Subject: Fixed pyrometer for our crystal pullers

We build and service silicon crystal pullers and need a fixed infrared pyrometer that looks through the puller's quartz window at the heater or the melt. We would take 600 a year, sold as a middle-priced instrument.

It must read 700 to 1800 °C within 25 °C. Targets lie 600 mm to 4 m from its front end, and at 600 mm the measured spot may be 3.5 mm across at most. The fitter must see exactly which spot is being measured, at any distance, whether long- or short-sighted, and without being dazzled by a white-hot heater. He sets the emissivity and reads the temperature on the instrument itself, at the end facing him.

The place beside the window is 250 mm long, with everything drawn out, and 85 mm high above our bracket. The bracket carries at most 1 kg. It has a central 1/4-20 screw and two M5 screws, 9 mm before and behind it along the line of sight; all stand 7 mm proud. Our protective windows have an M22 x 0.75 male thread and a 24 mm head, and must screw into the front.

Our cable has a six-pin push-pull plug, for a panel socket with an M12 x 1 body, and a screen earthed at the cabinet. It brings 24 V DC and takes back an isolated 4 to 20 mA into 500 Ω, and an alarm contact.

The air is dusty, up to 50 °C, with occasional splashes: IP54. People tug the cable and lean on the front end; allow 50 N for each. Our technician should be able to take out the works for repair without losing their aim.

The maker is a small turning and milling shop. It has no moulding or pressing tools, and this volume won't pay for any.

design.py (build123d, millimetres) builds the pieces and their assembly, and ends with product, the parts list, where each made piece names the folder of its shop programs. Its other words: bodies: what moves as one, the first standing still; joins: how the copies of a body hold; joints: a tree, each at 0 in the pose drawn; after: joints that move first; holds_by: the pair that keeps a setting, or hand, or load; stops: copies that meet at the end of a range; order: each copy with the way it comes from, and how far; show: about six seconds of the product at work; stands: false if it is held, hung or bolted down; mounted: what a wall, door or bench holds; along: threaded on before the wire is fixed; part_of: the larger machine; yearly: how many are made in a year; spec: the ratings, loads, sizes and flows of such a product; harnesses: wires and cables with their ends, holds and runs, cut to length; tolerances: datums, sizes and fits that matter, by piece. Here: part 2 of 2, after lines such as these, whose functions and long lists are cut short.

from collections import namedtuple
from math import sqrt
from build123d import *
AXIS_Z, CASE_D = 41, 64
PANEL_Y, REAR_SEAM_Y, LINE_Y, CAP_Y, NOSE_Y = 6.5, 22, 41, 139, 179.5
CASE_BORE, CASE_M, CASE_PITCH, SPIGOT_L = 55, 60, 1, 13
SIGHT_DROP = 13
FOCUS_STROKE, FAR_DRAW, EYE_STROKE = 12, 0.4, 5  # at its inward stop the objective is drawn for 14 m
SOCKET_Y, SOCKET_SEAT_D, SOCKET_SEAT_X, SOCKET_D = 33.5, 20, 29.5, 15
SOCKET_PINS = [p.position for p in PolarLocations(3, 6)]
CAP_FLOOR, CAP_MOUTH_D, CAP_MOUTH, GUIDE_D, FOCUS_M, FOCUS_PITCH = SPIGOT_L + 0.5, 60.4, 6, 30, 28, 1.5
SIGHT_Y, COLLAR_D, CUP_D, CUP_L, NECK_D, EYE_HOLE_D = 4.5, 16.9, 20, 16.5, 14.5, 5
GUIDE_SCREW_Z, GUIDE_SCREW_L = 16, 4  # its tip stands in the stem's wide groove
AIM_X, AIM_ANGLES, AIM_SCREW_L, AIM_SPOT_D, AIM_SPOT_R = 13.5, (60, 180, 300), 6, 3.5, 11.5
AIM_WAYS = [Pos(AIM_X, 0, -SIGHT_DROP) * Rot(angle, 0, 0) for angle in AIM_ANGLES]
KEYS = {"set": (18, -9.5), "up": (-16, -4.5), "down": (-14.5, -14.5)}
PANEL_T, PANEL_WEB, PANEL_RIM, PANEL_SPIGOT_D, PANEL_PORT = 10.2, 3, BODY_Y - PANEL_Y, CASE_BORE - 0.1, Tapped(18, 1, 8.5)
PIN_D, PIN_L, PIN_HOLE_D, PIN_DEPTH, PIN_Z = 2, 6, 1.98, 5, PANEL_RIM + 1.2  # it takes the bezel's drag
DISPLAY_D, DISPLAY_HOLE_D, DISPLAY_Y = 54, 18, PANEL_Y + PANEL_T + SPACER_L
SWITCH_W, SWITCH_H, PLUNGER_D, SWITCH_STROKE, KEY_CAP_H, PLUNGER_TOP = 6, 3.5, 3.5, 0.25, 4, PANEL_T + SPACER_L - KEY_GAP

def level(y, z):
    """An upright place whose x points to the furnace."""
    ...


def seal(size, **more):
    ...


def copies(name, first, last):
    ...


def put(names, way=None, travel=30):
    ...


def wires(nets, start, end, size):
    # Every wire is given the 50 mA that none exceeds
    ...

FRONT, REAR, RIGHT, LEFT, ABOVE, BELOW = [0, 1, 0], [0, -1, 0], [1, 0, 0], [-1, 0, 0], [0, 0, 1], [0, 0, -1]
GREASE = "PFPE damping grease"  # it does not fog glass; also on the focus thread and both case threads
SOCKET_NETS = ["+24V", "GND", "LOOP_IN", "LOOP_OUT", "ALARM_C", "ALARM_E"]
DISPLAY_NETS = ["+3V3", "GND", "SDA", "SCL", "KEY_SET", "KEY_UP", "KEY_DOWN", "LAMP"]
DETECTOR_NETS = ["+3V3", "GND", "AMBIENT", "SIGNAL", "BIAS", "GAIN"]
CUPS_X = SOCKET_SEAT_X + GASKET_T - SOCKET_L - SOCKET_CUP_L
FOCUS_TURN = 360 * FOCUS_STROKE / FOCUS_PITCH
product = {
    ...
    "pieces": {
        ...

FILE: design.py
        "Socket washer": {"bought": "nylon sealing washer 12 x 15 x 0.5", "material": "PA6", "finish": "black plastic", "grams": 0.1},
        "Spacer": {"bought": "brass spacer 2.7 x 5 x 2", "material": "brass C360", "finish": "nickel", "grams": 0.2},
        "Cap seal": seal("57x1.5", grease=GREASE),
        "Panel seal": seal("52x1.5", grease=GREASE),
        "Focus seal": seal("27x1.5", grease=GREASE),
        "Eyepiece seal": seal("9.5x1.5", grease=GREASE),
        "Lens seal": seal("20x1.5"),
        "Light seal": seal("8x2"),
        "Mount seal": seal("5x1.5"),
        "Mount washer": {"bought": "aluminium sealing washer 4.1 x 7 x 0.5", "material": "aluminium 1050-H14", "finish": "aluminium", "grams": 0.1},
        "Mount screw": {"bought": "ISO4762 M4x14"},
        "Board screw": {"bought": "ISO7045 M2.5x8"},
        "Cover screw": {"bought": "ISO7045 M2.5x5"},
        "Guide screw": {"bought": f"ISO4026 M2.5x{GUIDE_SCREW_L}"},
        "Aim screw": {"bought": f"ISO4026 M2.5x{AIM_SCREW_L}"},
        "Panel pin": {"bought": f"ISO2338 {PIN_D}x{PIN_L}"},
    },
    "bodies": {
        "case": ["Body tube-1"],
        "barrel": ["Focus slide-1", "Focus ring-1", "Stop ring-1", "Focus seal-1", "Objective lens-1", "Lens seal-1", "Lens ring-1"],
        "eyepiece": ["Eyepiece tube-1", "Eyepiece seal-1", "Eyecup-1", "Eye lens-1", "Dimming filter-2"],
        **{f"{name} key": [f"Switch plunger-{n}"] for n, name in enumerate(KEYS, 1)},
    },
    "joins": [
        *[[name, "Optics block-1", "glue"] for name in ("Beam splitter-1", "Fold mirror-1", "Aperture stop-1", "Band filter-1")],
        ["Field stop-1", "Aperture stop-1", "glue"], ["Reticle-1", "Reticle cell-1", "glue"], ["Relay lens-1", "Relay tube-1", "glue"],
        ["Dimming filter-1", "Sight tube-1", "glue"], ["Dimming filter-2", "Eyepiece tube-1", "glue"], ["Eye lens-1", "Eyecup-1", "glue"],
        ["Window-1", "Panel plate-1", "glue"], ["Membrane-1", "Panel plate-1", "glue"], ["Overlay-1", "Membrane-1", "glue"],
        ["Membrane-1", "Window-1", "glue"], ["Label-1", "Body tube-1", "glue"], ["Panel pin-1", "Panel plate-1", "press"],
        # Thread-locker, where the hand's torque comes both ways, a thread cannot be tightened hard, or the aim depends on it
        *[[name, "Focus slide-1", "glue"] for name in ("Focus ring-1", "Stop ring-1", "Lens ring-1")],
        *[[name, "Optics block-1", "glue"] for name in (*copies("Aim screw", 1, 3), *copies("Mount screw", 1, 2))],
        ["Guide screw-1", "Sight tube-1", "glue"], ["Socket nut-1", "Socket-1", "glue"],
        ["Eyecup-1", "Eyepiece tube-1", "glue"], ["Sight tube-1", "Panel plate-1", "glue"],  # here it also seals
        *[[name, "Display board-1", "solder"] for name in ("LCD-1", "Status LED-1", *copies("Switch", 1, 3))],
        ["Photodiode-1", "Detector board-1", "solder"],
    ],
    "joints": [
        {"name": "focus", "type": "screw", "on": "case", "moves": "barrel", "at": [0, NOSE_Y, AXIS_Z], "axis": FRONT,
         "pitch": FOCUS_PITCH, "range": [0, FOCUS_TURN], "holds_by": ["Focus seal-1", "Front cap-1"]},
        {"name": "eyepiece", "type": "turn-slide", "on": "case", "moves": "eyepiece", "at": [0, SIGHT_Y, AXIS_Z - SIGHT_DROP], "axis": REAR,
         "range": [0, EYE_STROKE], "holds_by": ["Eyepiece seal-1", "Sight tube-1"]},
        *[{"name": name, "type": "slide", "on": "case", "moves": f"{name} key", "at": [-left, DISPLAY_Y, AXIS_Z + up], "axis": FRONT,
           "range": [0, SWITCH_STROKE]} for name, (left, up) in KEYS.items()],
    ],
    "stops": [
        {"joint": "focus", "at": 0, "between": ["Focus slide-1", "Front cap-1"]},
        {"joint": "focus", "at": FOCUS_TURN, "between": ["Stop ring-1", "Front cap-1"]},
        {"joint": "eyepiece.slide", "at": 0, "between": ["Eyecup-1", "Sight tube-1"]},
        {"joint": "eyepiece.slide", "at": EYE_STROKE, "between": ["Eyepiece tube-1", "Guide screw-1"]},
        *[{"joint": name, "at": SWITCH_STROKE, "between": [f"Switch plunger-{n}", f"Switch-{n}"]} for n, name in enumerate(KEYS, 1)],
    ],
    "harnesses": [
        {"name": "Detector", "after": "Board screw-6",
         "ends": {"main": {"board": "Main board-1", "ref": "J3"}, "detector": {"board": "Detector board-1", "ref": "J1"}},
         "runs": [{"via": ["main", 35, [-16, 59, AXIS_Z + 8], "detector"], "cover": "twisted"}],
         "wires": wires(DETECTOR_NETS, "main", "detector", "AWG28")},
        # Long enough to plug in with the panel held 55 mm off
        {"name": "Display", "after": "Board screw-6",
         "ends": {"main": {"board": "Main board-1", "ref": "J2"}, "display": {"board": "Display board-1", "ref": "J1"}},
         "runs": [{"via": ["main", 105, [-4, 54, AXIS_Z + 19], [-18, 50, AXIS_Z + 4], [-18, 42, AXIS_Z - 10], [-12, 36, AXIS_Z + 6], "display"],
                   "cover": "braid"}],
         "wires": wires(DISPLAY_NETS, "main", "display", "AWG28")},
        # Soldered, sleeved cup by cup and tested on the bench; its plug passes washer, hole, saddle and nut,
        # and reaches out of the body's front end, so the core goes in and out while the socket stays
        {"name": "Supply and output", "after": "Socket nut-1",
         "ends": {"main": {"board": "Main board-1", "ref": "J1"},
                  "socket": {"on": "Socket-1", "by": "solder", "at": [CUPS_X, SOCKET_Y, AXIS_Z], "out": LEFT,
                             "pins": {str(n): [CUPS_X, SOCKET_Y + p.X, AXIS_Z + p.Y] for n, p in enumerate(SOCKET_PINS, 1)}}},
         "holds": {"relief": {"by": "glue", "on": "Body tube-1", "at": [0, SOCKET_Y, AXIS_Z + CASE_BORE / 2 - 2.5], "along": RIGHT}},
         "runs": [{"via": ["socket", 52, [-8, SOCKET_Y, AXIS_Z + 14], "relief"], "cover": "shrink"},
                  {"via": ["relief", 135, [19, 44, AXIS_Z + 12], [14, 45, AXIS_Z - 12], [17, 56, AXIS_Z - 14], [14, 56, AXIS_Z + 6], "main"],
                   "cover": "braid"}],
         "wires": wires(SOCKET_NETS, "main", "socket", "AWG26")},
    ],
    "order": [  # threaded pieces are screwed along these ways, and O-rings stretched or folded into their grooves
        put("Body tube-1"),
        {"put": ["Socket saddle-1"], "path": [[-3, 0, 0], [0, -45, 0]]}, put("Socket washer-1", RIGHT), put("Socket-1", RIGHT),
        {"put": ["Socket nut-1"], "path": [[-13, 0, 0], [0, -45, 0]]},
        {"group": "stops", "steps": [put("Aperture stop-1"), put("Field stop-1", REAR)]},
        {"group": "reticle", "steps": [put("Reticle cell-1"), put("Reticle-1", FRONT)]},
        {"group": "relay", "steps": [put("Relay tube-1"), put("Relay lens-1", REAR)]},
        {"group": "detector", "steps": [put("Detector board-1"), put("Photodiode-1", FRONT), put("Light seal-1", FRONT)]},
        # The core keeps aim and calibration in itself; its aim screws are set last, with the detector live
        {"group": "core", "steps": [
            put("Optics block-1"), put(["Beam splitter-1", "Fold mirror-1"], RIGHT),
            put("Mirror cover-1", RIGHT), put(copies("Cover screw", 1, 2), RIGHT),
            put("@stops", REAR, 50), put("Band filter-1", REAR), put("@reticle", REAR, 50), put("@relay", REAR, 40),
            put(copies("Spacer", 1, 2), REAR), put("@detector", REAR), put(copies("Board screw", 1, 2), REAR),
            put(copies("Spacer", 3, 6), ABOVE), put("Main board-1", ABOVE), put(copies("Board screw", 3, 6), ABOVE),
            *[put(f"Aim screw-{n}", list(Plane(level(0, 0) * way).z_dir), 15) for n, way in enumerate(AIM_WAYS, 1)]]},
        put("@core", FRONT, 100),
        {"group": "mount", "steps": [put("Mounting block-1"), put(copies("Mount seal", 1, 2), ABOVE)]},
        put("@mount", BELOW), put(copies("Mount washer", 1, 2), BELOW), put(copies("Mount screw", 1, 2), BELOW),
        {"group": "stem", "steps": [put("Eyepiece tube-1"), put("Dimming filter-2", FRONT), put("Eyepiece seal-1", REAR)]},
        {"group": "cup", "steps": [put("Eyecup-1"), put("Eye lens-1", FRONT), put("@stem", FRONT)]},
        {"group": "sight", "steps": [put("Sight tube-1"), put("Dimming filter-1", FRONT)]},
        {"group": "display", "steps": [put("Display board-1"), put(["LCD-1", "Status LED-1"], REAR),
                                       *[put([f"Switch-{n}", f"Switch plunger-{n}"], REAR) for n in (1, 2, 3)]]},
        {"group": "panel", "steps": [
            put("Panel plate-1"), put("Panel pin-1", ABOVE), put("Window-1", REAR), put("Membrane-1", REAR), put("Overlay-1", REAR),
            put("Panel seal-1", FRONT), put("@sight", FRONT), put("@cup", REAR), put("Guide screw-1", ABOVE, 40),
            put(copies("Spacer", 7, 10), FRONT, 50), put("@display", FRONT, 60), put(copies("Board screw", 7, 10), FRONT, 50)]},
        put("@panel", REAR, 55), put("Bezel-1", REAR, 40),
        {"group": "barrel", "steps": [put("Focus slide-1"), put("Lens seal-1", FRONT), put("Objective lens-1", FRONT),
                                      put("Lens ring-1", FRONT), put("Focus ring-1", FRONT), put("Focus seal-1", REAR, 40)]},
        {"group": "nose", "steps": [put("Front cap-1"), put("@barrel", FRONT, 50), put("Stop ring-1", REAR)]},
        put("Cap seal-1", FRONT), put("@nose", FRONT), put("Label-1", ABOVE),
    ],
    "show": [
        {"light": True, "seconds": 0.5},
        {"move": {"eyepiece.slide": EYE_STROKE * 0.6}, "seconds": 0.6},
        {"move": {"eyepiece.turn": 90}, "seconds": 0.6},
        {"move": {"focus": FOCUS_TURN * 0.75}, "seconds": 3},
        *[{"move": {name: depth}, "seconds": 0.25} for name in KEYS for depth in (SWITCH_STROKE, 0)],
    ],
    "tolerances": {"Panel plate": {"features": [{"at": [0, 22, PANEL_T], "place": 0.05}]}},  # its thickness sets the keys' gap
    "spec": {
        "size": [64, 209, 73], "grams": 870, "volts": 24, "watts": 1, "ip": 54,
        "range_c": [600, 2000],  # what it measures; it stands in 0 to 60 C
        "vacuum": [], "wetted": [],  # it stands in room air, outside the puller's window
        "mates": [["Mounting block-1", "1/4-20"], ["Mounting block-1", "M5"]],
        "work": [{"drive": "focus", "by": "hand", "out": "focus", "travel": FOCUS_TURN},  # eight turns draw the lens 12 mm
                 {"drive": "eyepiece.slide", "by": "finger", "out": "eyepiece.slide", "travel": EYE_STROKE}],
        "loads": [{"on": "Socket-1", "newtons": 50, "way": RIGHT}, {"on": "Focus ring-1", "newtons": 50, "way": BELOW}],
    },
}
